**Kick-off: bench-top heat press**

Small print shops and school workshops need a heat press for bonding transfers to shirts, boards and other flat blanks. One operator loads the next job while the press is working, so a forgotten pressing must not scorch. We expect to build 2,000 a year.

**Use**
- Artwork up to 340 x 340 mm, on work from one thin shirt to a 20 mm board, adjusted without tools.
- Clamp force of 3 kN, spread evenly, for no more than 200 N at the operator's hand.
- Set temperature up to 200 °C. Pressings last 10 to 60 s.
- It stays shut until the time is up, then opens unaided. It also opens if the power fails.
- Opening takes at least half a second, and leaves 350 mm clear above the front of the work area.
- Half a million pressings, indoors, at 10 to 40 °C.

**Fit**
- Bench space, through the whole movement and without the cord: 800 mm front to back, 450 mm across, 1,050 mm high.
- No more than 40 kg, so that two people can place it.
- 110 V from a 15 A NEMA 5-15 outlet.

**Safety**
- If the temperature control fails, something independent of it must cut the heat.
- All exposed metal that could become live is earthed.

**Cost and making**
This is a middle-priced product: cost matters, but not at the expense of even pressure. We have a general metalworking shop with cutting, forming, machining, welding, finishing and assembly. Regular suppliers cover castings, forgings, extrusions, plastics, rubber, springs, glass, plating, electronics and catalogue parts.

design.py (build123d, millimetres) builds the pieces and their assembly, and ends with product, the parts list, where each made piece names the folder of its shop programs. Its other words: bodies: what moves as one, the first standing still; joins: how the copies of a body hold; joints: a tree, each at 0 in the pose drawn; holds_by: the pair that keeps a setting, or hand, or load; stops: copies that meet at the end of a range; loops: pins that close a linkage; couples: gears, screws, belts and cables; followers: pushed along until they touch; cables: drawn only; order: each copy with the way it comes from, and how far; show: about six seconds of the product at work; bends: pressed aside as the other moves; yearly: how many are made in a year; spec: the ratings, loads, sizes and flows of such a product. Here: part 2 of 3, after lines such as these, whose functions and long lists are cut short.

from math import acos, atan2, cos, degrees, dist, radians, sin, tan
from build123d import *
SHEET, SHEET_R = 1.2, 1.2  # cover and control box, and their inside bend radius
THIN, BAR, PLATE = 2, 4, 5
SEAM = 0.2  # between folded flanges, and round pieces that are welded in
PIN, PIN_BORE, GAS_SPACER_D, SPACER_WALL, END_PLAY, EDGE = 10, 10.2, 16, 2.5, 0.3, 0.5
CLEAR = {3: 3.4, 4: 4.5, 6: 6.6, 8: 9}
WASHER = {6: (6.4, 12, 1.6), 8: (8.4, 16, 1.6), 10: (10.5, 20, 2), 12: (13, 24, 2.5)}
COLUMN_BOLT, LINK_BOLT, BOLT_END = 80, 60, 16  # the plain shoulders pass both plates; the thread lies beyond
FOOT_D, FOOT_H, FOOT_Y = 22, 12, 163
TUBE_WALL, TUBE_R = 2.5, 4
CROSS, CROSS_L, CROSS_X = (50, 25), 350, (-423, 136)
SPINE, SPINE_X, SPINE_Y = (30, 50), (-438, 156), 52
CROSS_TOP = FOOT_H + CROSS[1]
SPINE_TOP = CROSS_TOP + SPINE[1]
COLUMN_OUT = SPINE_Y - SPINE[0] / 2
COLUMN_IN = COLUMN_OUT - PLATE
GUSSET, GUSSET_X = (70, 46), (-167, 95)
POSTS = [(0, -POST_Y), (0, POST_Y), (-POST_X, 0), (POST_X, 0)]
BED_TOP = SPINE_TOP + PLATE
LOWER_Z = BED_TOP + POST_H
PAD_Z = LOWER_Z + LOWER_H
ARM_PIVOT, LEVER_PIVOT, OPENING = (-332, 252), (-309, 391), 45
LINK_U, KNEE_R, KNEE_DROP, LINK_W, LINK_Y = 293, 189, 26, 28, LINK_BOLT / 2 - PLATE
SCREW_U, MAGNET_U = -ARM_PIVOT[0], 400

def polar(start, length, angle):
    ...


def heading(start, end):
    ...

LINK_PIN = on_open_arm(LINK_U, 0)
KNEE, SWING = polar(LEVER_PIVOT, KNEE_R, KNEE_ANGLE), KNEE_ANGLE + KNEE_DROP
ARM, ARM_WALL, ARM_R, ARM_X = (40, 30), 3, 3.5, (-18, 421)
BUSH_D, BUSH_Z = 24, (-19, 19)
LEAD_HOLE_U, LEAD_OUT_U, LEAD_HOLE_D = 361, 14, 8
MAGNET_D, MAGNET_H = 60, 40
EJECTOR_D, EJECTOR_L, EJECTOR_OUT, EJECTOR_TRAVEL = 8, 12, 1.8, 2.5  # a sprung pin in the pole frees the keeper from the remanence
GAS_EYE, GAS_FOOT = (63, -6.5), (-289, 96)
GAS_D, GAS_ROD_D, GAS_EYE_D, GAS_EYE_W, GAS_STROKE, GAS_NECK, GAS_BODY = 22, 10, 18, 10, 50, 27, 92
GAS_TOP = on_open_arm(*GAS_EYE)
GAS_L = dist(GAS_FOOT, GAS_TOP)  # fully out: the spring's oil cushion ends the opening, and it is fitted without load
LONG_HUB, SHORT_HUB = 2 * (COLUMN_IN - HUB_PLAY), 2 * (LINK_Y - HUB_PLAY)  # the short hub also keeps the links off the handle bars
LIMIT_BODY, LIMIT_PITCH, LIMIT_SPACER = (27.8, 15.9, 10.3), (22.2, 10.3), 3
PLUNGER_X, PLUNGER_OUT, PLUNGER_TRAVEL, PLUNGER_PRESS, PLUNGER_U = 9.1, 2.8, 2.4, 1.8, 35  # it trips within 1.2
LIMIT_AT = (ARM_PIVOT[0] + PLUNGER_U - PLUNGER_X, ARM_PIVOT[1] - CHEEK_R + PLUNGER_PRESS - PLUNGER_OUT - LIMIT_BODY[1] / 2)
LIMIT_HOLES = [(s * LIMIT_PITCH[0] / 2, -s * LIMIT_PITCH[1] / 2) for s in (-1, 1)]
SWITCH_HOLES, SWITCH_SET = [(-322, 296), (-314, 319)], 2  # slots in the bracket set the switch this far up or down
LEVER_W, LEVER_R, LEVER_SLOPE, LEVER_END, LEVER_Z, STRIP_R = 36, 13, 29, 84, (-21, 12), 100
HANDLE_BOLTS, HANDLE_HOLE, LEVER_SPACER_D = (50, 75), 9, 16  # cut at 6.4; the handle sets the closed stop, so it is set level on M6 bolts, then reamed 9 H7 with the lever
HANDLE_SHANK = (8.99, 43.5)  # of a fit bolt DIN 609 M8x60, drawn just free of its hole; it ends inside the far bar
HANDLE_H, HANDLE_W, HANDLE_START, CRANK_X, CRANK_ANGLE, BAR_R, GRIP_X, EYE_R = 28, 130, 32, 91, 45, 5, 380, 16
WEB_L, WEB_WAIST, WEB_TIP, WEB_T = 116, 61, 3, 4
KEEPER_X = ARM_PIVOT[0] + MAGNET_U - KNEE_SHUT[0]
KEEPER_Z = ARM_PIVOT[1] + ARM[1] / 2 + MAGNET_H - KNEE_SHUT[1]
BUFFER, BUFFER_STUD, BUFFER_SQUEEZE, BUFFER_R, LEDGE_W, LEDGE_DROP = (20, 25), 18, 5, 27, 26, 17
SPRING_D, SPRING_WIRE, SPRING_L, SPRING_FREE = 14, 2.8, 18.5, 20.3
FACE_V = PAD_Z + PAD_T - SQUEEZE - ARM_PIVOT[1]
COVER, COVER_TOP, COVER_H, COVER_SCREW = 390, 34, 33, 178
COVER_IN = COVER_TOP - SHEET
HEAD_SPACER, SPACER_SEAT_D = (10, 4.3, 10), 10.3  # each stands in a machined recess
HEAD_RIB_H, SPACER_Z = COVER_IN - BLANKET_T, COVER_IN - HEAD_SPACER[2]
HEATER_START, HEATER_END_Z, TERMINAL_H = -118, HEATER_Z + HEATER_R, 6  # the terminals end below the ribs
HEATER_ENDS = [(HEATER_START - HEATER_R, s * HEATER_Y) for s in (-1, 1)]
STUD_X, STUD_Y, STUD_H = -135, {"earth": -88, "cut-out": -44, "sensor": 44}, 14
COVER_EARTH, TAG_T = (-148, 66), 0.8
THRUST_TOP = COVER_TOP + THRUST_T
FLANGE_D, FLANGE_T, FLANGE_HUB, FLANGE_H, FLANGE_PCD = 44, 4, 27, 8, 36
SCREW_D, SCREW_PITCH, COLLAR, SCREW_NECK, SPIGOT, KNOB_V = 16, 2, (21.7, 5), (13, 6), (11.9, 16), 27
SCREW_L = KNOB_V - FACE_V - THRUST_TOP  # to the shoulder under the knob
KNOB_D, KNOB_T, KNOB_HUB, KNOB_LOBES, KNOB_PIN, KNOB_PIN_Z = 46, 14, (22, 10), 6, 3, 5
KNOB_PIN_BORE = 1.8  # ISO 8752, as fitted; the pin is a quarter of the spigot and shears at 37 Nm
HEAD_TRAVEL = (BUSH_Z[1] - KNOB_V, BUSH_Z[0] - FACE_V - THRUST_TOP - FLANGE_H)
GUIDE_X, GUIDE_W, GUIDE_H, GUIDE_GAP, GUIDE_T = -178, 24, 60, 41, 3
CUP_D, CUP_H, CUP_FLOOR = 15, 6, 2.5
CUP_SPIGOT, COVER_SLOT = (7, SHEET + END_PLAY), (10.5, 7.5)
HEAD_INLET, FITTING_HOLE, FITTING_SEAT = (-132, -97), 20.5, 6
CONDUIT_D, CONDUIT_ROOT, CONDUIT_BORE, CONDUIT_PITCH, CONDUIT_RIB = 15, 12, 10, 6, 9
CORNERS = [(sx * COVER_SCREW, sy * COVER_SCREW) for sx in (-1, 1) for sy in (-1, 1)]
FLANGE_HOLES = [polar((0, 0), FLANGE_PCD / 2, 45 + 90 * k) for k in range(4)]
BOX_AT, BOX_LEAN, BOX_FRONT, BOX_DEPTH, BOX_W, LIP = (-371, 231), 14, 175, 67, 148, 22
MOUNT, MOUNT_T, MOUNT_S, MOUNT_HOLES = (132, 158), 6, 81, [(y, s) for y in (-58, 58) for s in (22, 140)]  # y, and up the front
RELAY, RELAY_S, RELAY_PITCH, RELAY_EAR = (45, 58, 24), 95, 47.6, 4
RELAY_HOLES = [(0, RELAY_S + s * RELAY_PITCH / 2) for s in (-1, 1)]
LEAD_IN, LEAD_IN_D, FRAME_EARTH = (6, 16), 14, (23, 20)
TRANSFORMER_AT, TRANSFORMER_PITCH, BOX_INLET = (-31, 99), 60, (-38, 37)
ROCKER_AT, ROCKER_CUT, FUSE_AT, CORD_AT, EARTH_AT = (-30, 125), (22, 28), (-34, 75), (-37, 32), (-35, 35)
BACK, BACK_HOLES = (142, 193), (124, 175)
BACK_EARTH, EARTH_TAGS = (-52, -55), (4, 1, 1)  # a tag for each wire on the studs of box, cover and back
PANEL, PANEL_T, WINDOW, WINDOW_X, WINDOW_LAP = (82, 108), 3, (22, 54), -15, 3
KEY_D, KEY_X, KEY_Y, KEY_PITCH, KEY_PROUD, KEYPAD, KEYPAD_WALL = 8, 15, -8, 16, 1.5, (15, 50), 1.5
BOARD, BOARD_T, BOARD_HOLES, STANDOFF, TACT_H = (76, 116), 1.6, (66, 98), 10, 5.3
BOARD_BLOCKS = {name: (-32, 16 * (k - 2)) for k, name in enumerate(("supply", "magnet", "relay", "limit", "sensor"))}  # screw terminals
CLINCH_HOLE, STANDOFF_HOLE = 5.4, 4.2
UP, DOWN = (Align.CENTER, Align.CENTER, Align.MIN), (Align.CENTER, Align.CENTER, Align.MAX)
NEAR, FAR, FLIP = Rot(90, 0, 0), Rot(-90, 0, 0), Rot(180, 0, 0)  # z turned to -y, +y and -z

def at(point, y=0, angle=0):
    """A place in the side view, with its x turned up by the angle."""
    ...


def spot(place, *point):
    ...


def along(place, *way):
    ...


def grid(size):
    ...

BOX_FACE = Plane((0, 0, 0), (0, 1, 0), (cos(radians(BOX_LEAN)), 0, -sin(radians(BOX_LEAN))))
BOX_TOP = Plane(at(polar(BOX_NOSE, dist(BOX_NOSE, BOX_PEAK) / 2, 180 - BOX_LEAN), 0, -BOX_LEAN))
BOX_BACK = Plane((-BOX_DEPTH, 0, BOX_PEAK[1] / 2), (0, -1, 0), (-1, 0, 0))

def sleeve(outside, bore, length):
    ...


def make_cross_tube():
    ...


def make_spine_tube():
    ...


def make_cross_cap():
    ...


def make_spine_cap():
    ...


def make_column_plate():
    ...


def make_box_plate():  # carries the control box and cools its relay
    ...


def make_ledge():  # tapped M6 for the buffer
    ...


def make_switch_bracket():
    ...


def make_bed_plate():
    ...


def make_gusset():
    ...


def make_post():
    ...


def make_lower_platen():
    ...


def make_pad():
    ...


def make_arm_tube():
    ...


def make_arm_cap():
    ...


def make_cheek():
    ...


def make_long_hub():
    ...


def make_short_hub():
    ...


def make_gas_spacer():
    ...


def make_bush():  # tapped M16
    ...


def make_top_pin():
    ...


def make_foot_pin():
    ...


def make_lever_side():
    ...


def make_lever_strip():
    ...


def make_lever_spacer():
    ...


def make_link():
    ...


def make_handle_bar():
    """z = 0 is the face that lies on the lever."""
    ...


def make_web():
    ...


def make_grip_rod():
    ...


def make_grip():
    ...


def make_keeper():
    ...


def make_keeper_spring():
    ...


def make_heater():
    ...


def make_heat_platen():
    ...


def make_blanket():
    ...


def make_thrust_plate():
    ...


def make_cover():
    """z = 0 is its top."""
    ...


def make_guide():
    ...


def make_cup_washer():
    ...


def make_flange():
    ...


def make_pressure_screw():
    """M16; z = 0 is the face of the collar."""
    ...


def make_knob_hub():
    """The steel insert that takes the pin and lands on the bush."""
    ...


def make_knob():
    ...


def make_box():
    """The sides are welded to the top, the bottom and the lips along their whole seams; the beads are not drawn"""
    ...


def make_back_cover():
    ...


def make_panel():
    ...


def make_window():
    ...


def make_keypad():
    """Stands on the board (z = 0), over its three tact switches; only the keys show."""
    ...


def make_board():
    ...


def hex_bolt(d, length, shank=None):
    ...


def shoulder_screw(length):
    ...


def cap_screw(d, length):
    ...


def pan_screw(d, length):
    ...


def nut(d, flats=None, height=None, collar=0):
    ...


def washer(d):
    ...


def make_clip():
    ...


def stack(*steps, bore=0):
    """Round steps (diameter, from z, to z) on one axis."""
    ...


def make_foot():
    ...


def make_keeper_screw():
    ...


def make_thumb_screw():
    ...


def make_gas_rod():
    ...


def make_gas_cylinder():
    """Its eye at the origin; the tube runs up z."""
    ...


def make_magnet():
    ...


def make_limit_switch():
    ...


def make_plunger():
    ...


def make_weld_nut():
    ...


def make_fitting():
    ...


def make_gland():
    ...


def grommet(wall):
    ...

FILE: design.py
RELAY_TERMINALS = grid((28, 42))

def make_relay():
    with BuildPart() as relay:
        Box(*RELAY, align=UP)
        with GridLocations(0, RELAY_PITCH, 1, 2):
            Hole(CLEAR[4] / 2)
            with Locations((0, 0, RELAY_EAR)):
                Box(12, 12, RELAY[2], align=UP, mode=Mode.SUBTRACT)
        with Locations(*[(x, y, RELAY[2]) for x, y in RELAY_TERMINALS]):
            Cylinder(4, 2, align=UP)
    return relay.part


def make_transformer():
    with BuildPart() as transformer:
        Box(26, TRANSFORMER_PITCH + 11, 1, align=UP)
        with GridLocations(0, TRANSFORMER_PITCH, 1, 2):
            Hole(CLEAR[4] / 2)
        Box(26, 48, 42, align=UP)
        with Locations((0, 0, 21)):
            Box(42, 30, 24)
    return transformer.part


def make_switch_body():
    with BuildPart() as body:
        Box(ROCKER_CUT[0] + 3, ROCKER_CUT[1] + 3, 2, align=UP)
        Box(ROCKER_CUT[0] - SEAM, ROCKER_CUT[1] - SEAM, 18, align=DOWN)
        with Locations((0, 0, -SHEET)):  # the catches behind the wall
            Box(6, ROCKER_CUT[1] + 1, 2, align=DOWN)
        with Locations((0, 0, -18)), GridLocations(11, 14, 2, 2):
            Box(6.3, 0.8, 9, align=DOWN)
        with Locations((0, 0, -4)):
            Box(18, 24, 6, align=UP, mode=Mode.SUBTRACT)
    return body.part


def make_rocker():
    with BuildPart() as rocker:
        with BuildSketch(Plane.YZ):
            Polygon((-10.5, -1), (10.5, -1), (10.5, 3), (0, 3.5), (-10.5, 7), align=None)
        extrude(amount=8.9, both=True)
    return rocker.part


def make_plug():
    """NEMA 5-15P; the cord leaves along -x."""
    with BuildPart() as plug:
        Box(36, 26, 24, align=UP)
        fillet(plug.edges().filter_by(Axis.X), 6)
        with Locations((26, -6.35, 8), (26, 6.35, 8)):
            Box(16, 1.5, 6.35)
        with Locations(Pos(18, 0, 19.9) * Rot(0, 90, 0)):
            Cylinder(2.4, 20, align=UP)
    return plug.part


# ---- Where the moving groups stand
ON_ARM, ON_LEVER, ON_LINK = at(ARM_PIVOT, 0, OPENING), at(KNEE, 0, SWING), at(KNEE, 0, heading(KNEE, LINK_PIN))
ON_HEAD = ON_ARM * Pos(SCREW_U, 0, FACE_V)
ON_GAS = at(GAS_FOOT, 0, heading(GAS_FOOT, GAS_TOP) - 90)
ON_LIMIT = at(LIMIT_AT, THIN + LIMIT_SPACER + LIMIT_BODY[2] / 2 - COLUMN_IN) * NEAR
ON_LEDGE = at(LEVER_PIVOT, 0, -LEVER_SLOPE) * Pos(BUFFER_R, 0, -LEDGE_DROP)
ON_BUFFER = ON_LEDGE * Pos(0, 0, LEDGE_DROP + LEVER_R + BUFFER_SQUEEZE - BUFFER[1])
ON_BOX = at(BOX_AT)
ON_FACE, ON_TOP, ON_BACK = (ON_BOX * plane.location for plane in (BOX_FACE, BOX_TOP, BOX_BACK))
ON_RELAY = ON_FACE * Pos(0, RELAY_S, -SHEET) * FLIP
ON_TRANSFORMER = ON_BOX * at(TRANSFORMER_AT, SHEET - BOX_W / 2) * FAR
ON_ROCKER, ON_FUSE, ON_GLAND = (ON_BOX * at(place, BOX_W / 2) * FAR for place in (ROCKER_AT, FUSE_AT, CORD_AT))
ON_BOX_INLET, ON_HEAD_INLET = ON_BOX * at(BOX_INLET, -BOX_W / 2) * NEAR, ON_HEAD * Pos(*HEAD_INLET, COVER_TOP)
ON_EARTHS = [ON_BOX * Pos(EARTH_AT), ON_HEAD * Pos(*COVER_EARTH, COVER_TOP) * FLIP, ON_BACK * Pos(*BACK_EARTH, SHEET) * FLIP]  # box, cover, back
ON_FRAME_EARTH = ON_FACE * Pos(*FRAME_EARTH, -SHEET) * FLIP
ON_BOARD = ON_TOP * Pos(0, 0, -STANDOFF - BOARD_T)
ON_KEEPER = ON_LEVER * Pos(KEEPER_X, 0, HANDLE_H / 2)
ON_STUD = {name: ON_HEAD * Pos(STUD_X, y, STUD_H) for name, y in STUD_Y.items()}
ON_PLUG = Pos(-240, 290, 0)
SIDES = ((-1, NEAR), (1, FAR))
PIVOTS = [at(ARM_PIVOT, -COLUMN_OUT), at(LEVER_PIVOT, -COLUMN_OUT), at(KNEE, -LINK_Y - PLATE), at(LINK_PIN, -LINK_Y - PLATE)]  # where each shoulder ends
ON_POLE = ON_ARM * Pos(MAGNET_U, 0, ARM[1] / 2 + MAGNET_H)
HANDLE_Y = LEVER_W / 2 + PLATE

if __name__ == "__main__":
    cross_tube, spine_tube, cross_cap, spine_cap = make_cross_tube(), make_spine_tube(), make_cross_cap(), make_spine_cap()
    column_plate, gusset, foot, post, cheek = make_column_plate(), make_gusset(), make_foot(), make_post(), make_cheek()
    long_hub, short_hub, gas_spacer, clip = make_long_hub(), make_short_hub(), make_gas_spacer(), make_clip()
    lever_side, lever_spacer, link, handle_bar = make_lever_side(), make_lever_spacer(), make_link(), make_handle_bar()
    cup_washer, fitting, thumb_screw = make_cup_washer(), make_fitting(), make_thumb_screw()
    clinch_nut, ring_terminal = stack((7.9, 0, 2), (CLINCH_HOLE, -0.9, 0), bore=4), sleeve(8, 4.3, TAG_T)
    weld_nut, toothed_nut = make_weld_nut(), nut(4, 7, 4)
    w6, w8, w10, w12 = (WASHER[d][2] for d in (6, 8, 10, 12))
    assembly = Compound(children=[
        *[Pos(x, 0, FOOT_H + CROSS[1] / 2) * cross_tube for x in CROSS_X],  # Cross tube
        *[Pos(x, s * CROSS_L / 2, FOOT_H + CROSS[1] / 2) * turn * cross_cap for s, turn in SIDES for x in CROSS_X],  # Cross cap
        *[Pos(sum(SPINE_X) / 2, s * SPINE_Y, CROSS_TOP + SPINE[1] / 2) * spine_tube for s in (-1, 1)],  # Spine tube
        *[Pos(x, s * SPINE_Y, CROSS_TOP + SPINE[1] / 2) * Plane.YZ.location * spine_cap for x in (SPINE_X[0] - THIN, SPINE_X[1]) for s in (-1, 1)],  # Spine cap
        *[Pos(0, y, 0) * NEAR * column_plate for y in (-COLUMN_IN, COLUMN_OUT)],  # Column plate
        ON_FACE * make_box_plate(),  # Box plate-1
        ON_LEDGE * Pos(0, 0, -PLATE) * make_ledge(),  # Ledge-1
        ON_BUFFER * stack((BUFFER[0], 0, BUFFER[1]), (6, -BUFFER_STUD, 0)),  # Buffer-1
        ON_LEDGE * nut(6),  # Nut M6-1
        Pos(0, 0, SPINE_TOP) * make_bed_plate(),  # Bed plate-1
        *[Pos(x - s * PLATE / 2, s * (SPINE_Y + SPINE[0] / 2), SPINE_TOP) * Rot(0, 0, 90 * s) * NEAR * gusset for s in (-1, 1) for x in GUSSET_X],  # Gusset
        *[Pos(x, s * FOOT_Y, FOOT_H + TUBE_WALL) * weld_nut for s in (-1, 1) for x in CROSS_X],  # Weld nut
        *[Pos(x, s * FOOT_Y, FOOT_H) * foot for s in (-1, 1) for x in CROSS_X],  # Foot
        *[Pos(x, y, BED_TOP) * post for x, y in POSTS],  # Post
        Pos(0, 0, LOWER_Z) * make_lower_platen(),  # Lower platen-1
        Pos(0, 0, PAD_Z) * make_pad(),  # Pad-1
        *[Pos(x, y, SPINE_TOP) * FLIP * washer(8) for x, y in POSTS],  # Washer M8
        *[Pos(x, y, SPINE_TOP - w8) * FLIP * hex_bolt(8, 60) for x, y in POSTS],  # Bed bolt

        ON_ARM * make_arm_tube(),  # Arm tube-1

        ON_ARM * Pos(ARM_X[1], 0, 0) * Plane.YZ.location * make_arm_cap(),  # Arm cap-1
        *[ON_ARM * Pos(0, y, 0) * NEAR * cheek for y in (-ARM[0] / 2, ARM[0] / 2 + PLATE)],  # Cheek
        *[at(pivot, LONG_HUB / 2) * NEAR * long_hub for pivot in (ARM_PIVOT, LEVER_PIVOT)],  # Long hub
        *[at(pivot, SHORT_HUB / 2) * NEAR * short_hub for pivot in (LINK_PIN, KNEE)],  # Short hub
        ON_ARM * Pos(SCREW_U, 0, BUSH_Z[0]) * make_bush(),  # Bush-1
        ON_ARM * Pos(MAGNET_U, 0, ARM[1] / 2) * make_magnet(),  # Magnet-1
        ON_POLE * stack((EJECTOR_D, EJECTOR_OUT - EJECTOR_L, EJECTOR_OUT)),  # Ejector pin-1
        ON_ARM * Pos(MAGNET_U, 0, ARM[1] / 2 - ARM_WALL) * FLIP * cap_screw(8, 16),  # Magnet screw-1
        ON_ARM * Pos(LEAD_HOLE_U, 0, ARM[1] / 2) * grommet(ARM_WALL),  # Arm grommet-1
        ON_ARM * Pos(LEAD_OUT_U, 0, -ARM[1] / 2) * FLIP * grommet(ARM_WALL),  # Arm grommet-2
        ON_GAS * make_gas_rod(),  # Gas rod-1
        ON_GAS * Pos(0, 0, GAS_L) * FLIP * make_gas_cylinder(),  # Gas cylinder-1
        at(GAS_TOP, -ARM[0] / 2 - PLATE) * NEAR * make_top_pin(),  # Top pin-1
        at(GAS_FOOT, -COLUMN_OUT) * NEAR * make_foot_pin(),  # Foot pin-1
        *[at(pin, y + END_PLAY, -90) * FAR * clip for pin, y in ((GAS_TOP, ARM[0] / 2 + PLATE), (GAS_FOOT, COLUMN_OUT))],  # Clip
        *[at(GAS_FOOT, s * (GAS_EYE_W + END_PLAY) / 2) * turn * gas_spacer for s, turn in SIDES],  # Gas spacer
        *[ON_LEVER * Pos(0, y, 0) * NEAR * lever_side for y in (BAR - LEVER_W / 2, LEVER_W / 2)],  # Lever side
        ON_LEVER * make_lever_strip(),  # Lever strip-1
        *[ON_LEVER * Pos(x, LEVER_W / 2 - BAR, 0) * NEAR * lever_spacer for x in HANDLE_BOLTS],  # Lever spacer
        *[ON_LINK * Pos(0, s * LINK_Y, 0) * turn * link for s, turn in SIDES],  # Link
        *[place * Pos(0, COLUMN_BOLT, 0) * FAR * shoulder_screw(COLUMN_BOLT) for place in PIVOTS[:2]],  # Column bolt
        *[place * Pos(0, LINK_BOLT, 0) * FAR * shoulder_screw(LINK_BOLT) for place in PIVOTS[2:]],  # Link bolt
        *[place * Pos(0, y, 0) * NEAR * washer(12) for y in (2 * COLUMN_OUT + w12, COLUMN_BOLT) for place in PIVOTS[:2]],  # Washer M12
        *[place * NEAR * washer(10) for place in PIVOTS],  # Washer M10
        *[place * Pos(0, -w10, 0) * NEAR * nut(10, collar=3) for place in PIVOTS],  # Lock nut M10
        *[ON_LEVER * Pos(0, s * LEVER_W / 2, 0) * turn * handle_bar for s, turn in SIDES],  # Handle bar
        ON_KEEPER * Pos(0, 0, -WEB_T) * make_web(),  # Web-1
        *[ON_LEVER * Pos(x, HANDLE_Y, 0) * FAR * hex_bolt(8, 60, HANDLE_SHANK) for x in HANDLE_BOLTS],  # Handle bolt
        *[ON_LEVER * Pos(x, -HANDLE_Y - w8, 0) * NEAR * nut(8, collar=2.4) for x in HANDLE_BOLTS],  # Lock nut M8
        ON_LEVER * Pos(GRIP_X, 0, 0) * NEAR * make_grip_rod(),  # Grip rod-1
        ON_LEVER * Pos(GRIP_X, 0, 0) * NEAR * make_grip(),  # Grip-1
        *[ON_LEVER * Pos(GRIP_X, s * HANDLE_W / 2, 0) * turn * washer(8) for s, turn in SIDES],  # Washer M8
        *[ON_LEVER * Pos(x, -HANDLE_Y, 0) * NEAR * washer(8) for x in HANDLE_BOLTS],  # Washer M8
        *[ON_LEVER * Pos(GRIP_X, s * (HANDLE_W / 2 + w8), 0) * turn * cap_screw(8, 20) for s, turn in SIDES],  # Grip screw
        ON_LEVER * Pos(KEEPER_X, 0, KEEPER_Z) * make_keeper(),  # Keeper-1
        ON_LEVER * Pos(KEEPER_X, 0, KEEPER_Z + 0.3) * FLIP * make_keeper_screw(),  # Keeper screw-1
        ON_KEEPER * sleeve(18, 6.4, w6),  # Wide washer-1
        ON_KEEPER * Pos(0, 0, w6 + SPRING_L) * washer(6),  # Washer M6-1
        ON_KEEPER * Pos(0, 0, w6) * make_keeper_spring(),  # Keeper spring-1
        ON_KEEPER * Pos(0, 0, 2 * w6 + SPRING_L) * nut(6, collar=1.8),  # Lock nut M6-1
        ON_HEAD * make_heat_platen(),  # Heat platen-1
        ON_HEAD * make_heater(),  # Heater-1
        ON_STUD["cut-out"] * stack((4, -6, 0), (16, 0, 11), (6, 11, 13)),  # Cut-out-1
        ON_STUD["sensor"] * stack((4, -6, 0), (8, 0, 5), (4, 5, 10)),  # Thermocouple-1
        *[place * Pos(0, 0, SHEET) * ring_terminal for place in ON_EARTHS],  # Earth tag
        *[place * ring_terminal for place in (ON_STUD["earth"], ON_FRAME_EARTH)],  # Earth tag
        *[ON_EARTHS[0] * Pos(0, 0, SHEET + k * TAG_T) * ring_terminal for k in range(1, EARTH_TAGS[0])],  # Earth tag
        *[place * Pos(0, 0, TAG_T) * pan_screw(4, 8) for place in (ON_STUD["earth"], ON_FRAME_EARTH)],  # Earth screw
        ON_HEAD * Pos(0, 0, HEAD_RIB_H) * make_blanket(),  # Blanket-1
        *[ON_HEAD * Pos(x, y, SPACER_Z) * sleeve(*HEAD_SPACER) for x, y in CORNERS + FLANGE_HOLES],  # Head spacer
        ON_HEAD * Pos(0, 0, COVER_TOP) * make_thrust_plate(),  # Thrust plate-1
        ON_HEAD * Pos(0, 0, COVER_TOP) * make_cover(),  # Cover-1
        ON_HEAD * Pos(GUIDE_X, 0, COVER_TOP) * make_guide(),  # Guide-1
        *[ON_HEAD * Pos(x, y, COVER_IN + CUP_SPIGOT[1]) * cup_washer for x, y in CORNERS],  # Cup washer
        *[ON_HEAD * Pos(x, y, COVER_IN + CUP_SPIGOT[1] + CUP_FLOOR) * pan_screw(4, 25) for x, y in CORNERS],  # Cover screw
        ON_HEAD * Pos(0, 0, THRUST_TOP) * make_flange(),  # Flange-1
        *[ON_HEAD * Pos(x, y, THRUST_TOP + FLANGE_T) * cap_screw(4, 30) for x, y in FLANGE_HOLES],  # Flange screw
        ON_HEAD * Pos(0, 0, THRUST_TOP) * make_pressure_screw(),  # Pressure screw-1
        ON_ARM * Pos(SCREW_U, 0, KNOB_V) * make_knob(),  # Knob-1
        ON_ARM * Pos(SCREW_U, 0, KNOB_V) * make_knob_hub(),  # Knob hub-1
        ON_ARM * Pos(SCREW_U, KNOB_HUB[0] / 2, KNOB_V + KNOB_PIN_Z) * NEAR * sleeve(KNOB_PIN, KNOB_PIN_BORE, KNOB_HUB[0]),  # Knob pin-1
        *[place * fitting for place in (ON_HEAD_INLET, ON_BOX_INLET)],  # Conduit fitting
        *[place * Pos(0, 0, -SHEET) * FLIP * nut(20, 24, 4) for place in (ON_HEAD_INLET, ON_BOX_INLET)],  # Conduit nut
        ON_LIMIT * make_limit_switch(),  # Limit switch-1
        ON_LIMIT * make_plunger(),  # Limit plunger-1
        *[ON_LIMIT * Pos(x, y, LIMIT_BODY[2] / 2) * sleeve(6, 3.2, LIMIT_SPACER) for x, y in LIMIT_HOLES],  # Switch spacer
        Pos(0, THIN - COLUMN_IN, 0) * NEAR * make_switch_bracket(),  # Switch bracket-1
        *[ON_LIMIT * Pos(x, y, LIMIT_BODY[2] / 2 + LIMIT_SPACER + THIN) * FLIP * stack((3, 0, 20)) for x, y in LIMIT_HOLES],  # Switch stud
        *[ON_LIMIT * Pos(x, y, -LIMIT_BODY[2] / 2) * FLIP * nut(3, collar=1.6) for x, y in LIMIT_HOLES],  # Lock nut M3
        *[at(place, -COLUMN_OUT) * NEAR * pan_screw(3, 12) for place in SWITCH_HOLES],  # Switch screw
        *[at(place, THIN - COLUMN_IN) * FAR * nut(3, collar=1.6) for place in SWITCH_HOLES],  # Lock nut M3
        ON_BOX * make_box(),  # Box-1
        *[ON_FACE * Pos(y, s, -SHEET) * FLIP * clinch_nut for y, s in MOUNT_HOLES],  # Clinch nut
        *[ON_BACK * Pos(y, z, -SHEET) * FLIP * clinch_nut for y, z in grid(BACK_HOLES)],  # Clinch nut
        *[ON_TOP * Pos(x, y, 0) * FLIP * sleeve(STANDOFF_HOLE, 3, STANDOFF) for x, y in grid(BOARD_HOLES)],  # Standoff
        *[place * stack((4, 0, 10)) for place in ON_EARTHS],  # Earth stud
        *[place * Pos(0, 0, SHEET + tags * TAG_T) * toothed_nut for place, tags in zip(ON_EARTHS, EARTH_TAGS)],  # Nut M4
        *[ON_FACE * Pos(y, s, MOUNT_T) * pan_screw(4, 10) for y, s in MOUNT_HOLES],  # Screw M4x10
        ON_FACE * Pos(LEAD_IN) * grommet(SHEET),  # Box grommet-1
        ON_RELAY * make_relay(),  # Relay-1
        *[ON_FACE * Pos(y, s, -SHEET - RELAY_EAR) * FLIP * pan_screw(4, 10) for y, s in RELAY_HOLES],  # Screw M4x10
        ON_TRANSFORMER * make_transformer(),  # Transformer-1
        *[ON_TRANSFORMER * Pos(0, s * TRANSFORMER_PITCH / 2, -SHEET) * FLIP * pan_screw(4, 10) for s in (-1, 1)],  # Screw M4x10
        *[ON_TRANSFORMER * Pos(0, s * TRANSFORMER_PITCH / 2, 1) * toothed_nut for s in (-1, 1)],  # Nut M4
        ON_ROCKER * make_switch_body(),  # Power switch-1
        ON_ROCKER * make_rocker(),  # Power rocker-1
        ON_FUSE * stack((16, 0, 3), (13, 3, 12), (12, -10, 0), (10, -34, -10)),  # Fuse holder-1
        ON_FUSE * Pos(0, 0, -SHEET) * FLIP * nut(12, 15, 4),  # Fuse nut-1
        ON_GLAND * make_gland(),  # Cord gland-1
        ON_GLAND * Pos(0, 0, -SHEET) * FLIP * nut(16, 20, 4),  # Gland nut-1
        ON_PLUG * make_plug(),  # Plug-1
        ON_BOARD * make_board(),  # Board-1
        *[ON_BOARD * Pos(x, y, 0) * FLIP * pan_screw(3, 8) for x, y in grid(BOARD_HOLES)],  # Board screw
        ON_TOP * Pos(KEY_X, KEY_Y, -STANDOFF) * make_keypad(),  # Keypad-1
        ON_TOP * make_panel(),  # Panel-1
        ON_TOP * Pos(WINDOW_X, 0, 0) * make_window(),  # Window-1
        ON_BACK * make_back_cover(),  # Back cover-1
        *[ON_BACK * Pos(y, z, SHEET) * thumb_screw for y, z in grid(BACK_HOLES)[1:3]],  # Thumb screw
    ])


# ---- Wiring: each stop is a body and a point
def lead(d, colour, *stops):
    points = [Vector(p) for _, p in stops]
    ways = [((p - a).normalized() if p != a else Vector()) + ((b - p).normalized() if p != b else Vector())
            for a, p, b in zip(points[:1] + points, points, points[1:] + points[-1:])]
    return {"d": d, "finish": colour, "through": [[body, list(p), list(way.normalized())] for (body, _), p, way in zip(stops, points, ways)]}


def fixed(place, *points):
    return [("frame", spot(place, *p)) for p in points]


def in_head(*points):
    return [("head", spot(ON_HEAD, *p)) for p in points]


def terminal(place, x, y, z, away):
    """A terminal, and a point straight off it."""
    return fixed(place, (x, y, z), (x, y, z + away))


def on_conduit(count, radius=0):
    """Stops along the conduit, each a quarter turn further round it; it bends beside the arm's pivot"""
    planes = [Plane(COURSE @ (k / count), (COURSE % (k / count)).cross(Vector(0, 1, -1)), COURSE % (k / count)) for k in range(count + 1)]
    return [("frame" if plane.origin.X < ARM_PIVOT[0] else "head", plane.from_local_coords(polar((0, 0), radius, 90 * k))) for k, plane in enumerate(planes)]


COURSE = Spline(spot(ON_BOX_INLET, 0, 0, 14), (-378, -146, 260), (-302, -154, 279), spot(ON_HEAD, -222, -136, 91), spot(ON_HEAD, -162, -109, 89),
                spot(ON_HEAD_INLET, 0, 0, 14), tangents=((0, -1, 0), along(ON_HEAD, 0, 0, -1)), tangent_scalars=(1, 1))
CONDUIT = [*fixed(ON_BOX_INLET, (0, 0, FITTING_SEAT)), *on_conduit(16), *in_head((*HEAD_INLET, COVER_TOP + FITTING_SEAT))]
TO_HEAD = [*fixed(ON_BOX_INLET, (0, 0, -16)), *CONDUIT, *in_head((*HEAD_INLET, COVER_TOP - 9))]
CORD = [*terminal(ON_GLAND, 0, 0, -10, 48), *fixed(Pos(), (-428, 135, 217), (-480, 135, 212), (-524, 135, 160), (-490, 135, 146), (-440, 135, 170),
        (-418, 148, 212), (-470, 148, 205), (-506, 148, 168), (-476, 148, 157), (-425, 150, 190), (-385, 165, 190), (-340, 215, 100),
        (-305, 280, 16)), *fixed(ON_PLUG, (-18, 0, 12))]
CORES = fixed(ON_GLAND, (0, 0, -10), (0, 0, -20))
SWITCH_TAB = {name: terminal(ON_ROCKER, x, y, -27, -8) for name, (x, y) in zip(("L out", "L in", "N out", "N in"), grid((11, 14)))}
RELAY_SCREW = {name: terminal(ON_RELAY, x, y, RELAY[2] + 2, 8) for name, (x, y) in zip(("line", "minus", "load", "plus"), RELAY_TERMINALS)}
WINDING = {name: fixed(ON_TRANSFORMER, (x, y, 33), (x, y, 48)) for name, (x, y) in zip(("L", "N", "a", "b"), grid((36, 20)))}
BLOCK = {name: [fixed(ON_BOARD, *[(x + dx, y + s * 2.5, z) for dx, z in ((-6, -26), (-10, -10), (0, -2))]) for s in (-1, 1)] for name, (x, y) in BOARD_BLOCKS.items()}
EARTH = fixed(ON_EARTHS[0], (0, 0, 8), (0, -4, 18))
HEATER_PINS = [in_head((x, 0.9 * y, 27), (x, y, HEATER_END_Z + TERMINAL_H)) for x, y in HEATER_ENDS]
CUT_OUT = [in_head((STUD_X, STUD_Y["cut-out"] + s * 3, STUD_H + 13)) for s in (-1, 1)]
INTO_BOX = [*fixed(ON_FACE, (*LEAD_IN, MOUNT_T + 2), (*LEAD_IN, -12)), *fixed(ON_BOX, (-45, 5, 90))]
SLACK = fixed(Pos(), (-330, 4, 208), (-350, 6, 222))  # a loop under the arm's pivot
MAGNET_LEAD = [("arm", spot(ON_ARM, *p)) for p in (
    (MAGNET_U - MAGNET_D / 2, 0, 24), (LEAD_HOLE_U, 0, 20), (LEAD_HOLE_U, 0, 10), *[(u, 14.5, 10.5) for u in (SCREW_U, LINK_U, GAS_EYE[0], GAS_EYE[0] - 20)],
    (LEAD_OUT_U, 0, -7), (LEAD_OUT_U, 0, -20))]
LIMIT_TABS = [fixed(ON_LIMIT, (-23.9, -3, 0), (-32, -5, -2)), fixed(ON_LIMIT, (-20, -10.7, 0), (-28, -13, -2))]

CABLES = [
    lead(CONDUIT_ROOT, "chrome", *CONDUIT),
    lead(CONDUIT_RIB, "chrome", *on_conduit(4 * round(COURSE.length / CONDUIT_PITCH), (CONDUIT_D - CONDUIT_RIB) / 2)),
    lead(8.5, "black rubber", *CORD),  # mains cord, 3 x 14 AWG
    # Mains leads end in fully insulated receptacles
    lead(2.8, "black plastic", *CORES, *terminal(ON_FUSE, 0, 0, -34, -8)[::-1]),
    lead(2.8, "black plastic", *fixed(ON_FUSE, (0, -5, -28), (0, -16, -34)), *SWITCH_TAB["L in"][::-1]),
    lead(2.8, "white plastic", *CORES, *fixed(ON_FUSE, (16, 0, -40)), *SWITCH_TAB["N in"][::-1]),
    lead(2.8, "green plastic", *CORES, *EARTH[::-1]),
    lead(2.8, "black plastic", *SWITCH_TAB["L out"], *RELAY_SCREW["line"][::-1]),
    lead(1.8, "black plastic", *SWITCH_TAB["L out"], *WINDING["L"][::-1]),
    lead(1.8, "white plastic", *SWITCH_TAB["N out"], *WINDING["N"][::-1]),
    # Leads in the head are glass-braided nickel wire for 350 C, welded to the heater's pins and sleeved
    lead(2.8, "black silicone", *RELAY_SCREW["load"], *TO_HEAD, *CUT_OUT[0]),
    lead(2.8, "black silicone", *CUT_OUT[1], *HEATER_PINS[1]),
    lead(2.8, "white silicone", *SWITCH_TAB["N out"], *TO_HEAD, *HEATER_PINS[0]),
    lead(2.8, "green silicone", *EARTH, *TO_HEAD, *in_head((STUD_X, STUD_Y["earth"] - 4, STUD_H + TAG_T))),
    lead(2.8, "green silicone", *in_head((STUD_X - 4, STUD_Y["earth"], STUD_H + TAG_T), (STUD_X - 13, STUD_Y["earth"], 19), (STUD_X - 16, -60, 29),
                                         (STUD_X - 16, 30, 29), (COVER_EARTH[0], COVER_EARTH[1] - 4, COVER_IN - 2))),
    lead(2.8, "green plastic", *EARTH, *fixed(ON_FRAME_EARTH, (0, 0, 16), (0, 4, TAG_T))),
    lead(2.8, "green plastic", *EARTH, *fixed(ON_BOX, (-52, 0, 60), (-54, 30, 75)), *fixed(ON_EARTHS[2], (0, 0, 8))),  # with slack to take the back off
    lead(2.5, "grey silicone", *BLOCK["sensor"][0][::-1], *TO_HEAD, *in_head((STUD_X - 14, -20, 29), (STUD_X, STUD_Y["sensor"], STUD_H + 10))),  # two cores
    *[lead(1.6, "yellow plastic", *WINDING[end], *block) for end, block in zip("ab", BLOCK["supply"])],
    *[lead(1.6, "blue plastic", *RELAY_SCREW[end], *block) for end, block in zip(("plus", "minus"), BLOCK["relay"])],
    *[lead(1.6, "black plastic", *MAGNET_LEAD, *SLACK, *INTO_BOX, *block) for block in BLOCK["magnet"]],
    *[lead(1.6, "black plastic", *tab, SLACK[1], *INTO_BOX, *block) for tab, block in zip(LIMIT_TABS, BLOCK["limit"])],
]


# ---- The product
def threads(thread):
    """thread: male or not, diameter, pitch, and from and to along z."""
    return {"threads": [{"male": thread[0], "d": thread[1], "pitch": thread[2], "from": [0, 0, thread[3]], "to": [0, 0, thread[4]]}]} if thread else {}


def made(names, material, finish, thread=None):
    return {name: {"folder": name.lower().replace(" ", "_"), "material": material, "finish": finish, **threads(thread)} for name in names.split(", ")}


def bought(name, what, finish, thread=None, **more):
    return {name: {"bought": what, "finish": finish, **threads(thread), **more}}


def copies(name, *numbers):
    return [f"{name}-{n}" for n in numbers or (1,)]


def put(name, numbers, way=None, travel=60):
    return {"put": copies(name, *numbers), **({"from": list(way), "travel": travel} if way is not None else {})}


def group(name, steps, **move):
    return [{"group": name, "steps": steps}, {"put": ["@" + name], **move}]


def joined(kind, name, numbers, other, others=None):
    return [[f"{name}-{n}", f"{other}-{m}", kind] for n, m in zip(numbers, others or [1] * len(numbers))]


STEEL, STRONG_STEEL, SOFT_STEEL = "mild steel S235", "structural steel S355", "steel DC01"
BLACK, RED, ZINC, OXIDE = "#141416 paint", "#d01e10 paint", "zinc steel", "blackened steel"
ONE, TWO, FOUR = (1,), (1, 2), (1, 2, 3, 4)
X, Y, Z, BACKWARD, TOWARD, BELOW = (1, 0, 0), (0, 1, 0), (0, 0, 1), (-1, 0, 0), (0, -1, 0), (0, 0, -1)
ARM_ALONG, ARM_UP, ARM_DOWN = along(ON_ARM, *X), along(ON_ARM, *Z), along(ON_ARM, *BELOW)
LEVER_ALONG, LEVER_UP, LEVER_DOWN = along(ON_LEVER, *X), along(ON_LEVER, *Z), along(ON_LEVER, *BELOW)
FACE_OUT, FACE_IN, TOP_OUT = along(ON_FACE, *Z), along(ON_FACE, *BELOW), along(ON_TOP, *Z)
KNOB_TURNS = [360 * travel / SCREW_PITCH for travel in HEAD_TRAVEL]
GAS_UNIT = "gas spring 1200 N, 22/10, stroke 50, 196 between eyes, extension damped to 0.04 m/s, oil end cushion"
MAGNET_UNIT = "holding electromagnet 60 x 40, 12 V 8 W, 800 N, with 60 N ejector pin"
LIMIT_UNIT = "micro switch D3V-01, V size, gold contacts for 1 to 100 mA, pin plunger"
POWER_UNIT = "rocker switch, double pole, 20 A 125 V"

product = {
    "name": "Auto-open clamshell heat press",
    "yearly": 2000,
    "pieces": {
        # Cut edges within a hand's reach are broken by 0.3 before coating, which is not drawn
        **made("Cross tube, Cross cap, Spine cap, Box plate, Bed plate, Gusset", STEEL, BLACK),
        **made("Ledge", STEEL, BLACK, (False, 6, 1, 0, PLATE)),
        **made("Arm tube, Arm cap, Cheek, Short hub, Lever side, Lever strip, Lever spacer, Link, Web", STEEL, BLACK),
        **made("Spine tube, Column plate, Long hub, Handle bar", STRONG_STEEL, BLACK),
        **made("Bush", STEEL, BLACK, (False, SCREW_D, SCREW_PITCH, 0, BUSH_Z[1] - BUSH_Z[0])),
        **made("Cover, Box, Back cover", SOFT_STEEL, RED),
        **made("Guide", STRONG_STEEL, RED),
        **made("Gas spacer, Keeper, Switch bracket", STEEL, ZINC),
        **made("Thrust plate", STRONG_STEEL, ZINC),
        **made("Top pin, Foot pin", "alloy steel 42CrMo4", ZINC),  # from quenched and tempered bar
        **made("Pressure screw", "steel C45", ZINC, (True, SCREW_D, SCREW_PITCH, COLLAR[1] + SCREW_NECK[1], SCREW_L)),
        **made("Flange", "free-cutting steel 11SMnPb30", ZINC),
        **made("Knob hub", "free-cutting steel 11SMnPb30", OXIDE),
        **made("Post", "aluminium 6061-T6", "aluminium"),
        **made("Grip rod", "aluminium 6061-T6", "aluminium"),
        **made("Lower platen", "aluminium A380", "aluminium"),
        **made("Heat platen", "aluminium A356", "dark grey paint"),  # a PTFE coat
        **made("Pad", "silicone", "#857565 rubber"),  # closed-cell silicone sponge, 230 C
        **made("Grip", "rubber EPDM", "black rubber"),
        **made("Knob", "bakelite", "black plastic"),
        **made("Cup washer", "PPS-GF40", "black plastic"),
        **made("Keeper spring", "spring steel", ZINC),  # patented wire, EN 10270-1 SH
        **made("Panel", "acrylic", "black plastic"),
        **made("Window", "acrylic", "clear"),
        **made("Keypad", "silicone", "black rubber"),
        **made("Board", "FR4", "green"),
        **bought("Foot", "rubber foot 22 x 12 with M6 stud", "black rubber", (True, 6, 1, 0, 8), material="rubber", grams=8),
        **bought("Buffer", "rubber buffer 20 x 25 with M6 stud, 70 Shore, 90 N/mm", "black rubber", (True, 6, 1, 0, -BUFFER_STUD), material="rubber", grams=18),
        **bought("Weld nut", "square weld nut DIN 928 M6", "steel", (False, 6, 1, 0, 5), material=STEEL),
        **bought("Gas rod", GAS_UNIT, "chrome", grams=70),
        **bought("Gas cylinder", GAS_UNIT, BLACK, grams=110),
        **bought("Magnet", MAGNET_UNIT, "#2a2a2c paint", (False, 8, 1.25, 0, 16), grams=700),
        **bought("Ejector pin", MAGNET_UNIT, "#2a2a2c paint", grams=4),
        **bought("Heater", "tubular heater 8 mm, 110 V 1400 W", "stainless steel", material="stainless steel 304", grams=550),
        **bought("Blanket", "glass-fibre insulating mat 8 mm, 550 C, bought cut to size", "white felt", material="glass fibre", grams=140),
        **bought("Cut-out", "thermal cut-out 260 C, 16 A 125 V, ceramic, M4 stud", "white plastic", (True, 4, 0.7, 0, -6), material="ceramic", grams=8),
        **bought("Thermocouple", "thermocouple type K, insulated junction, M4 stud", "stainless steel", (True, 4, 0.7, 0, -6), grams=3),
        **bought("Relay", "solid-state relay 25 A 240 V, input 3 to 32 V, with terminal shield", "black plastic", grams=100),
        **bought("Transformer", "transformer EI48 x 26, 110 V to 12 V, 15 VA, with thermal fuse and flying leads", "steel", grams=400),
        **bought("Limit switch", LIMIT_UNIT, "black plastic", grams=6),
        **bought("Limit plunger", LIMIT_UNIT, "red plastic", grams=0.2),
        **bought("Power switch", POWER_UNIT, "black plastic", grams=12),
        **bought("Power rocker", POWER_UNIT, "red plastic", grams=2),
        **bought("Fuse holder", "panel fuse holder with fuse 6 x 30, 15 A", "black plastic", (True, 12, 1, 0, -10), grams=10),
        **bought("Fuse nut", "panel nut M12x1", "black plastic", (False, 12, 1, 0, 4), grams=1),
        **bought("Cord gland", "GLAND M16", "black plastic"),
        **bought("Gland nut", "gland lock nut M16x1.5", "black plastic", (False, 16, 1.5, 0, 4), grams=1),
        **bought("Plug", "mains plug NEMA 5-15P, moulded on its cord", "black plastic", grams=40),
        **bought("Conduit fitting", "conduit fitting M20x1.5, nickel-plated brass", "chrome", (True, 20, 1.5, 0, -8)),
        **bought("Conduit nut", "conduit lock nut M20x1.5", "chrome", (False, 20, 1.5, 0, 4)),
        **bought("Arm grommet", "grommet for hole 8, wall 3", "black rubber", material="rubber"),
        **bought("Box grommet", "grommet for hole 8, wall 1.2", "black rubber", material="rubber"),
        **bought("Earth stud", "STUD M4x10", RED),  # coated with its sheet; the thread and the seat of its tag are masked
        **bought("Nut M4", "nut M4 with captive toothed washer", ZINC, (False, 4, 0.7, 0, 4)),
        **bought("Earth tag", "high-temperature ring terminal M4, nickel-plated steel, 340 C", "nickel", material=SOFT_STEEL),
        **bought("Switch spacer", "nylon spacer 6 x 3.2 x 3", "black plastic", material="PA6"),
        **bought("Head spacer", "steatite spacer 10 x 4.3 x 10", "white ceramic", material="ceramic", grams=1.7),
        **bought("Thumb screw", "knurled thumb screw M4x8, black", "black plastic", (True, 4, 0.7, 0, -8), grams=3),
        **bought("Knob pin", f"spring pin ISO 8752, {KNOB_PIN} x {KNOB_HUB[0]}", OXIDE),
        **bought("Column bolt", f"shoulder screw ISO 7379, 12 x {COLUMN_BOLT}, M10", OXIDE, (True, 10, 1.5, -COLUMN_BOLT, -COLUMN_BOLT - BOLT_END)),
        **bought("Link bolt", f"shoulder screw ISO 7379, 12 x {LINK_BOLT}, M10", OXIDE, (True, 10, 1.5, -LINK_BOLT, -LINK_BOLT - BOLT_END)),
        **bought("Handle bolt", "hexagon fit bolt DIN 609 M8x60, shank 9 k6", OXIDE, (True, 8, 1.25, -HANDLE_SHANK[1], -60)),
        **bought("Wide washer", "washer ISO 7093, 6.4 x 18 x 1.6", ZINC),
        # Bed, magnet and grip screws go in with thread locker; the other M4 screws have a captive toothed washer
        **{name: {"bought": what, "finish": ZINC} for name, what in {
            "Bed bolt": "ISO4017 M8x60", "Magnet screw": "ISO4762 M8x16", "Grip screw": "ISO4762 M8x20",
            "Flange screw": "ISO4762 M4x30", "Keeper screw": "ISO10642 M6x45", "Earth screw": "ISO7045 M4x8", "Screw M4x10": "ISO7045 M4x10",
            "Cover screw": "ISO7045 M4x25", "Switch screw": "ISO7045 M3x12", "Board screw": "ISO7045 M3x8", "Lock nut M3": "ISO10511 M3",
            "Nut M6": "ISO4032 M6", "Lock nut M6": "ISO7040 M6", "Lock nut M8": "ISO10511 M8", "Lock nut M10": "ISO7040 M10", "Washer M6": "ISO7089 M6",
            "Washer M8": "ISO7089 M8", "Washer M10": "ISO7089 M10", "Washer M12": "ISO7089 M12", "Clip": "DIN6799 8",
            "Clinch nut": "CLINCH M4", "Standoff": "STANDOFF M3x10", "Switch stud": "STUD M3x20"}.items()},
    },
    "bodies": {
        "frame": ["Bed plate-1"],
        "arm": ["Arm tube-1", "Arm cap-1", *copies("Cheek", *TWO), "Long hub-1", "Short hub-1", "Bush-1", "Magnet-1", "Magnet screw-1",
                *copies("Arm grommet", *TWO), "Top pin-1", "Clip-1"],
        # The keeper floats on its spring, which is preloaded to 265 N, and tilts to lie flat on the magnet
        "lever": [*copies("Lever side", *TWO), "Lever strip-1", *copies("Lever spacer", *TWO), "Long hub-2", "Short hub-2", *copies("Handle bar", *TWO),
                  "Web-1", "Washer M6-1", *copies("Handle bolt", *TWO), "Lock nut M6-1", *copies("Lock nut M8", *TWO), "Grip rod-1", "Grip-1",
                  *copies("Washer M8", 5, 6, 7, 8), *copies("Grip screw", *TWO), "Keeper-1", "Keeper screw-1", "Keeper spring-1", "Wide washer-1"],
        # The hubs turn on the greased shoulders of the pivot bolts; the nuts lock on the shoulders, which leave the end play.
        # The column and its two washers are 1 shorter than their shoulder, so the nut cannot draw the plates in
        "links": [*copies("Link", *TWO), *copies("Link bolt", *TWO), *copies("Washer M10", 3, 4), *copies("Lock nut M10", 3, 4)],
        "head": ["Heat platen-1", "Heater-1", "Cut-out-1", "Thermocouple-1", *copies("Earth tag", 2, 4), "Earth screw-1", "Earth stud-2", "Nut M4-2",
                 "Blanket-1", "Thrust plate-1", "Cover-1",
                 "Guide-1", *copies("Cup washer", *FOUR), *copies("Cover screw", *FOUR), "Flange-1", *copies("Flange screw", *FOUR),
                 *copies("Head spacer", *range(1, 9)), "Conduit fitting-1", "Conduit nut-1"],
        "screw": ["Pressure screw-1", "Knob-1", "Knob hub-1", "Knob pin-1"],
        "gas rod": ["Gas rod-1"],
        "gas cylinder": ["Gas cylinder-1"],
        "plunger": ["Limit plunger-1"],
        "ejector": ["Ejector pin-1"],
        "rocker": ["Power rocker-1"],
    },
    "joins": [
        *joined("weld", "Weld nut", FOUR, "Cross tube", TWO * 2),  # projection welds
        # MIG fillet welds
        *joined("weld", "Cross cap", FOUR, "Cross tube", TWO * 2), *joined("weld", "Spine cap", FOUR, "Spine tube", TWO * 2),
        *joined("weld", "Spine tube", (1, 1, 2, 2), "Cross tube", TWO * 2), *joined("weld", "Column plate", TWO, "Spine tube", TWO),
        *joined("weld", "Column plate", TWO, "Box plate"), *joined("weld", "Column plate", TWO, "Ledge"),
        *joined("weld", "Spine tube", TWO, "Bed plate"),
        *joined("weld", "Gusset", FOUR, "Spine tube", (1, 1, 2, 2)), *joined("weld", "Gusset", FOUR, "Bed plate"),
        *joined("weld", "Cheek", TWO, "Arm tube"), *joined("weld", "Cheek", TWO, "Long hub"),
        *[[name, "Arm tube-1", "weld"] for name in ("Arm cap-1", "Short hub-1", "Bush-1")],
        *[[side, name, "weld"] for side in copies("Lever side", *TWO) for name in ("Lever strip-1", "Long hub-2", "Short hub-2")],
        *joined("weld", "Handle bar", TWO, "Web"),
        *joined("weld", "Lever spacer", TWO, "Lever side"),  # tacks
        ["Guide-1", "Cover-1", "weld"],  # spot welds
        ["Heat platen-1", "Heater-1", "overmould"],  # cast in
        ["Grip-1", "Grip rod-1", "overmould"], ["Knob-1", "Knob hub-1", "overmould"],
        ["Pad-1", "Lower platen-1", "glue"],  # neutral-curing (alkoxy) silicone adhesive, 250 C
        ["Panel-1", "Box-1", "glue"], ["Window-1", "Box-1", "glue"],  # transfer tape
        ["Knob pin-1", "Pressure screw-1", "press"],  # the slotted pin is 3.4 across before it goes in
        ["Power switch-1", "Box-1", "snap"],
        # Self-clinching parts: the sheet flows into the groove under their knurl
        ["Earth stud-1", "Box-1", "press"], ["Earth stud-2", "Cover-1", "press"], ["Earth stud-3", "Back cover-1", "press"],
        *joined("press", "Switch stud", TWO, "Switch bracket"),
        *joined("press", "Clinch nut", range(1, 9), "Box"), *joined("press", "Standoff", FOUR, "Box"),
    ],
    "joints": [
        # The gas swings the lever back and keeps it up, at the end of the spring's stroke. Closed, the magnet holds the keeper until the timer ends
        {"name": "lever", "type": "hinge", "on": "frame", "moves": "lever", "at": at(LEVER_PIVOT).position, "axis": Y, "range": [0, SWING],
         "holds_by": ["Gas rod-1", "Gas cylinder-1"]},
        {"name": "knee", "type": "hinge", "on": "lever", "moves": "links", "at": at(KNEE).position, "axis": Y},
        {"name": "link pin", "type": "hinge", "on": "links", "moves": "arm", "at": at(LINK_PIN).position, "axis": Y},
        {"name": "gas foot", "type": "hinge", "on": "frame", "moves": "gas rod", "at": ON_GAS.position, "axis": Y},
        # The gas pushes the rod out with 1200 N; its damping spreads the opening over about a second
        {"name": "gas spring", "type": "slide", "on": "gas rod", "moves": "gas cylinder", "at": ON_GAS.position, "axis": along(ON_GAS, *BELOW),
         "range": [0, GAS_STROKE]},
        # The screw carries the head, which rocks about 1 degree on its crown; the guide only keeps it from turning
        {"name": "head", "type": "slide", "on": "arm", "moves": "head", "at": ON_HEAD.position, "axis": ARM_UP, "range": HEAD_TRAVEL},
        {"name": "knob", "type": "hinge", "on": "head", "moves": "screw", "at": ON_HEAD.position, "axis": ARM_UP, "range": KNOB_TURNS,
         "holds_by": ["Pressure screw-1", "Bush-1"]},
        {"name": "limit", "type": "slide", "on": "frame", "moves": "plunger", "at": spot(ON_LIMIT, PLUNGER_X, LIMIT_BODY[1] / 2), "axis": BELOW,
         "range": [0, PLUNGER_TRAVEL]},
        {"name": "ejector", "type": "slide", "on": "arm", "moves": "ejector", "at": ON_POLE.position, "axis": ARM_DOWN, "range": [0, EJECTOR_TRAVEL]},
        {"name": "power", "type": "hinge", "on": "frame", "moves": "rocker", "at": spot(ON_ROCKER, 0, 0, 1), "axis": along(ON_ROCKER, *X), "range": [0, 12]},
    ],
    "loops": [{"between": ["frame", "arm"], "at": ON_ARM.position, "axis": Y},
              {"between": ["gas cylinder", "arm"], "at": at(GAS_TOP).position, "axis": Y}],
    "couples": [{"follows": "head", "drive": "knob", "ratio": SCREW_PITCH / 360, "between": ["Bush-1", "Pressure screw-1"]}],
    "bends": [["Buffer-1", "Lever strip-1"]],
    "followers": [{"joint": "limit", "between": ["Limit plunger-1", "Cheek-1"], "toward": -1},
                  {"joint": "ejector", "between": ["Ejector pin-1", "Keeper screw-1"], "toward": -1}],
    "stops": [{"joint": "lever", "at": 0, "between": ["Gas rod-1", "Gas cylinder-1"]},
              {"joint": "lever", "at": SWING, "between": ["Keeper-1", "Magnet-1"]},
              {"joint": "knob", "at": KNOB_TURNS[0], "between": ["Knob hub-1", "Bush-1"]},
              {"joint": "knob", "at": KNOB_TURNS[1], "between": ["Flange-1", "Bush-1"]}],
    "cables": CABLES,
    "order": [
        put("Cross tube", TWO), put("Weld nut", TWO, TOWARD), put("Weld nut", (3, 4), Y), put("Cross cap", TWO, TOWARD), put("Cross cap", (3, 4), Y),
        *[step for k in TWO for step in group(f"spine {k}", [put("Spine tube", [k]), put("Spine cap", [k], BACKWARD), put("Spine cap", [k + 2], X)], path=[[0, 0, 60]])],
        put("Column plate", TWO, Z), put("Box plate", ONE, FACE_IN), put("Ledge", ONE, X), put("Bed plate", ONE, Z),
        put("Gusset", TWO, TOWARD, 130), put("Gusset", (3, 4), Y, 130), put("Foot", FOUR, BELOW, 20),
        put("Post", FOUR, Z), put("Lower platen", ONE, Z), put("Washer M8", FOUR, BELOW, 90), put("Bed bolt", FOUR, BELOW, 150), put("Pad", ONE, Z),
        *group("arm", [
            put("Arm tube", ONE), put("Cheek", ONE, TOWARD), put("Cheek", [2], Y), put("Long hub", ONE, Y, 80), put("Short hub", ONE, Y),
            put("Bush", ONE, ARM_UP), put("Arm cap", ONE, ARM_ALONG), put("Arm grommet", ONE, ARM_UP), put("Arm grommet", [2], ARM_DOWN),
            {"put": ["Magnet-1", "Ejector pin-1"], "from": ARM_UP, "travel": 60}, put("Magnet screw", ONE, ARM_DOWN),
            {"put": ["Gas cylinder-1", "Gas rod-1"], "path": [along(ON_GAS, 0, 0, -12), along(ON_ARM, 0, 0, -30)]},
            put("Top pin", ONE, TOWARD, 70), put("Clip", ONE, Z, 20)], path=[[80, 0, 0], [0, 0, 340]]),
        put("Washer M12", ONE, Y), put("Washer M12", [3], Y), put("Column bolt", ONE, Y, 110),
        put("Gas spacer", TWO, X, 40), put("Foot pin", ONE, TOWARD, 120), put("Clip", [2], Z, 20),
        *group("switch", [
            put("Switch bracket", ONE), put("Switch stud", TWO, TOWARD), put("Switch spacer", TWO, Y),
            {"put": ["Limit switch-1", "Limit plunger-1"], "from": Y, "travel": 30}, put("Lock nut M3", TWO, Y)], path=[[60, 0, 0], [0, -80, 0]]),
        put("Switch screw", TWO, TOWARD), {"put": copies("Lock nut M3", 3, 4), "path": [[0, 8, 0], [0, 0, 120]]},
        *group("buffer", [put("Buffer", ONE), put("Nut M6", ONE, along(ON_LEDGE, *BELOW))], path=[along(ON_LEDGE, 0, 0, 60)]),
        *group("lever", [
            put("Lever side", ONE), put("Long hub", [2], Y, 80), put("Short hub", [2], Y), put("Lever spacer", TWO, Y), put("Lever side", [2], Y),
            put("Lever strip", ONE, LEVER_UP)], path=[[0, 0, 80]]),
        put("Link", ONE, TOWARD), put("Link", [2], Y), put("Washer M12", [2], Y), put("Washer M12", [4], Y),
        put("Column bolt", [2], Y, 110), put("Link bolt", TWO, Y, 110), put("Washer M10", FOUR, TOWARD), put("Lock nut M10", FOUR, TOWARD),

        # The head lies on the pad, the arm is lowered on its screw, and a hex key through the bush winds it up
        *group("head", [
            put("Heater", ONE), put("Heat platen", ONE, ARM_DOWN), put("Cut-out", ONE, ARM_UP), put("Thermocouple", ONE, ARM_UP),
            put("Earth tag", [4], ARM_UP), put("Earth screw", ONE, ARM_UP), put("Blanket", ONE, ARM_UP), put("Head spacer", range(1, 9), ARM_UP),
            *group("cover", [put("Cover", ONE), put("Guide", ONE, ARM_UP), put("Earth stud", [2], ARM_UP), put("Earth tag", [2], ARM_DOWN),
                             put("Nut M4", [2], ARM_DOWN), put("Conduit fitting", ONE, ARM_UP), put("Conduit nut", ONE, ARM_DOWN)],
                   **{"from": ARM_UP, "travel": 60}),
            put("Cup washer", FOUR, ARM_UP), put("Cover screw", FOUR, ARM_UP), put("Thrust plate", ONE, ARM_UP), put("Pressure screw", ONE, ARM_UP),
            put("Flange", ONE, ARM_UP, 110), put("Flange screw", FOUR, ARM_UP)], path=[along(ON_ARM, 0, 0, -75), [0, -420, 0]]),
        *group("knob", [put("Knob hub", ONE), put("Knob", ONE, ARM_UP)], **{"from": ARM_UP, "travel": 25}), put("Knob pin", ONE, Y),
        *group("handle", [
            put("Web", ONE), put("Handle bar", ONE, TOWARD), put("Handle bar", [2], Y),
            *group("grip", [put("Grip rod", ONE), put("Grip", ONE, Y, 130)], **{"from": LEVER_ALONG, "travel": 60}),
            put("Washer M8", [5], TOWARD), put("Washer M8", [6], Y), put("Grip screw", ONE, TOWARD), put("Grip screw", [2], Y),
            put("Keeper", ONE, LEVER_DOWN), put("Keeper screw", ONE, LEVER_DOWN),
            put("Wide washer", ONE, LEVER_UP), put("Keeper spring", ONE, LEVER_UP), put("Washer M6", ONE, LEVER_UP), put("Lock nut M6", ONE, LEVER_UP)],
            **{"from": LEVER_ALONG, "travel": 80}),
        put("Handle bolt", TWO, Y, 80), put("Washer M8", (7, 8), TOWARD), put("Lock nut M8", TWO, TOWARD),
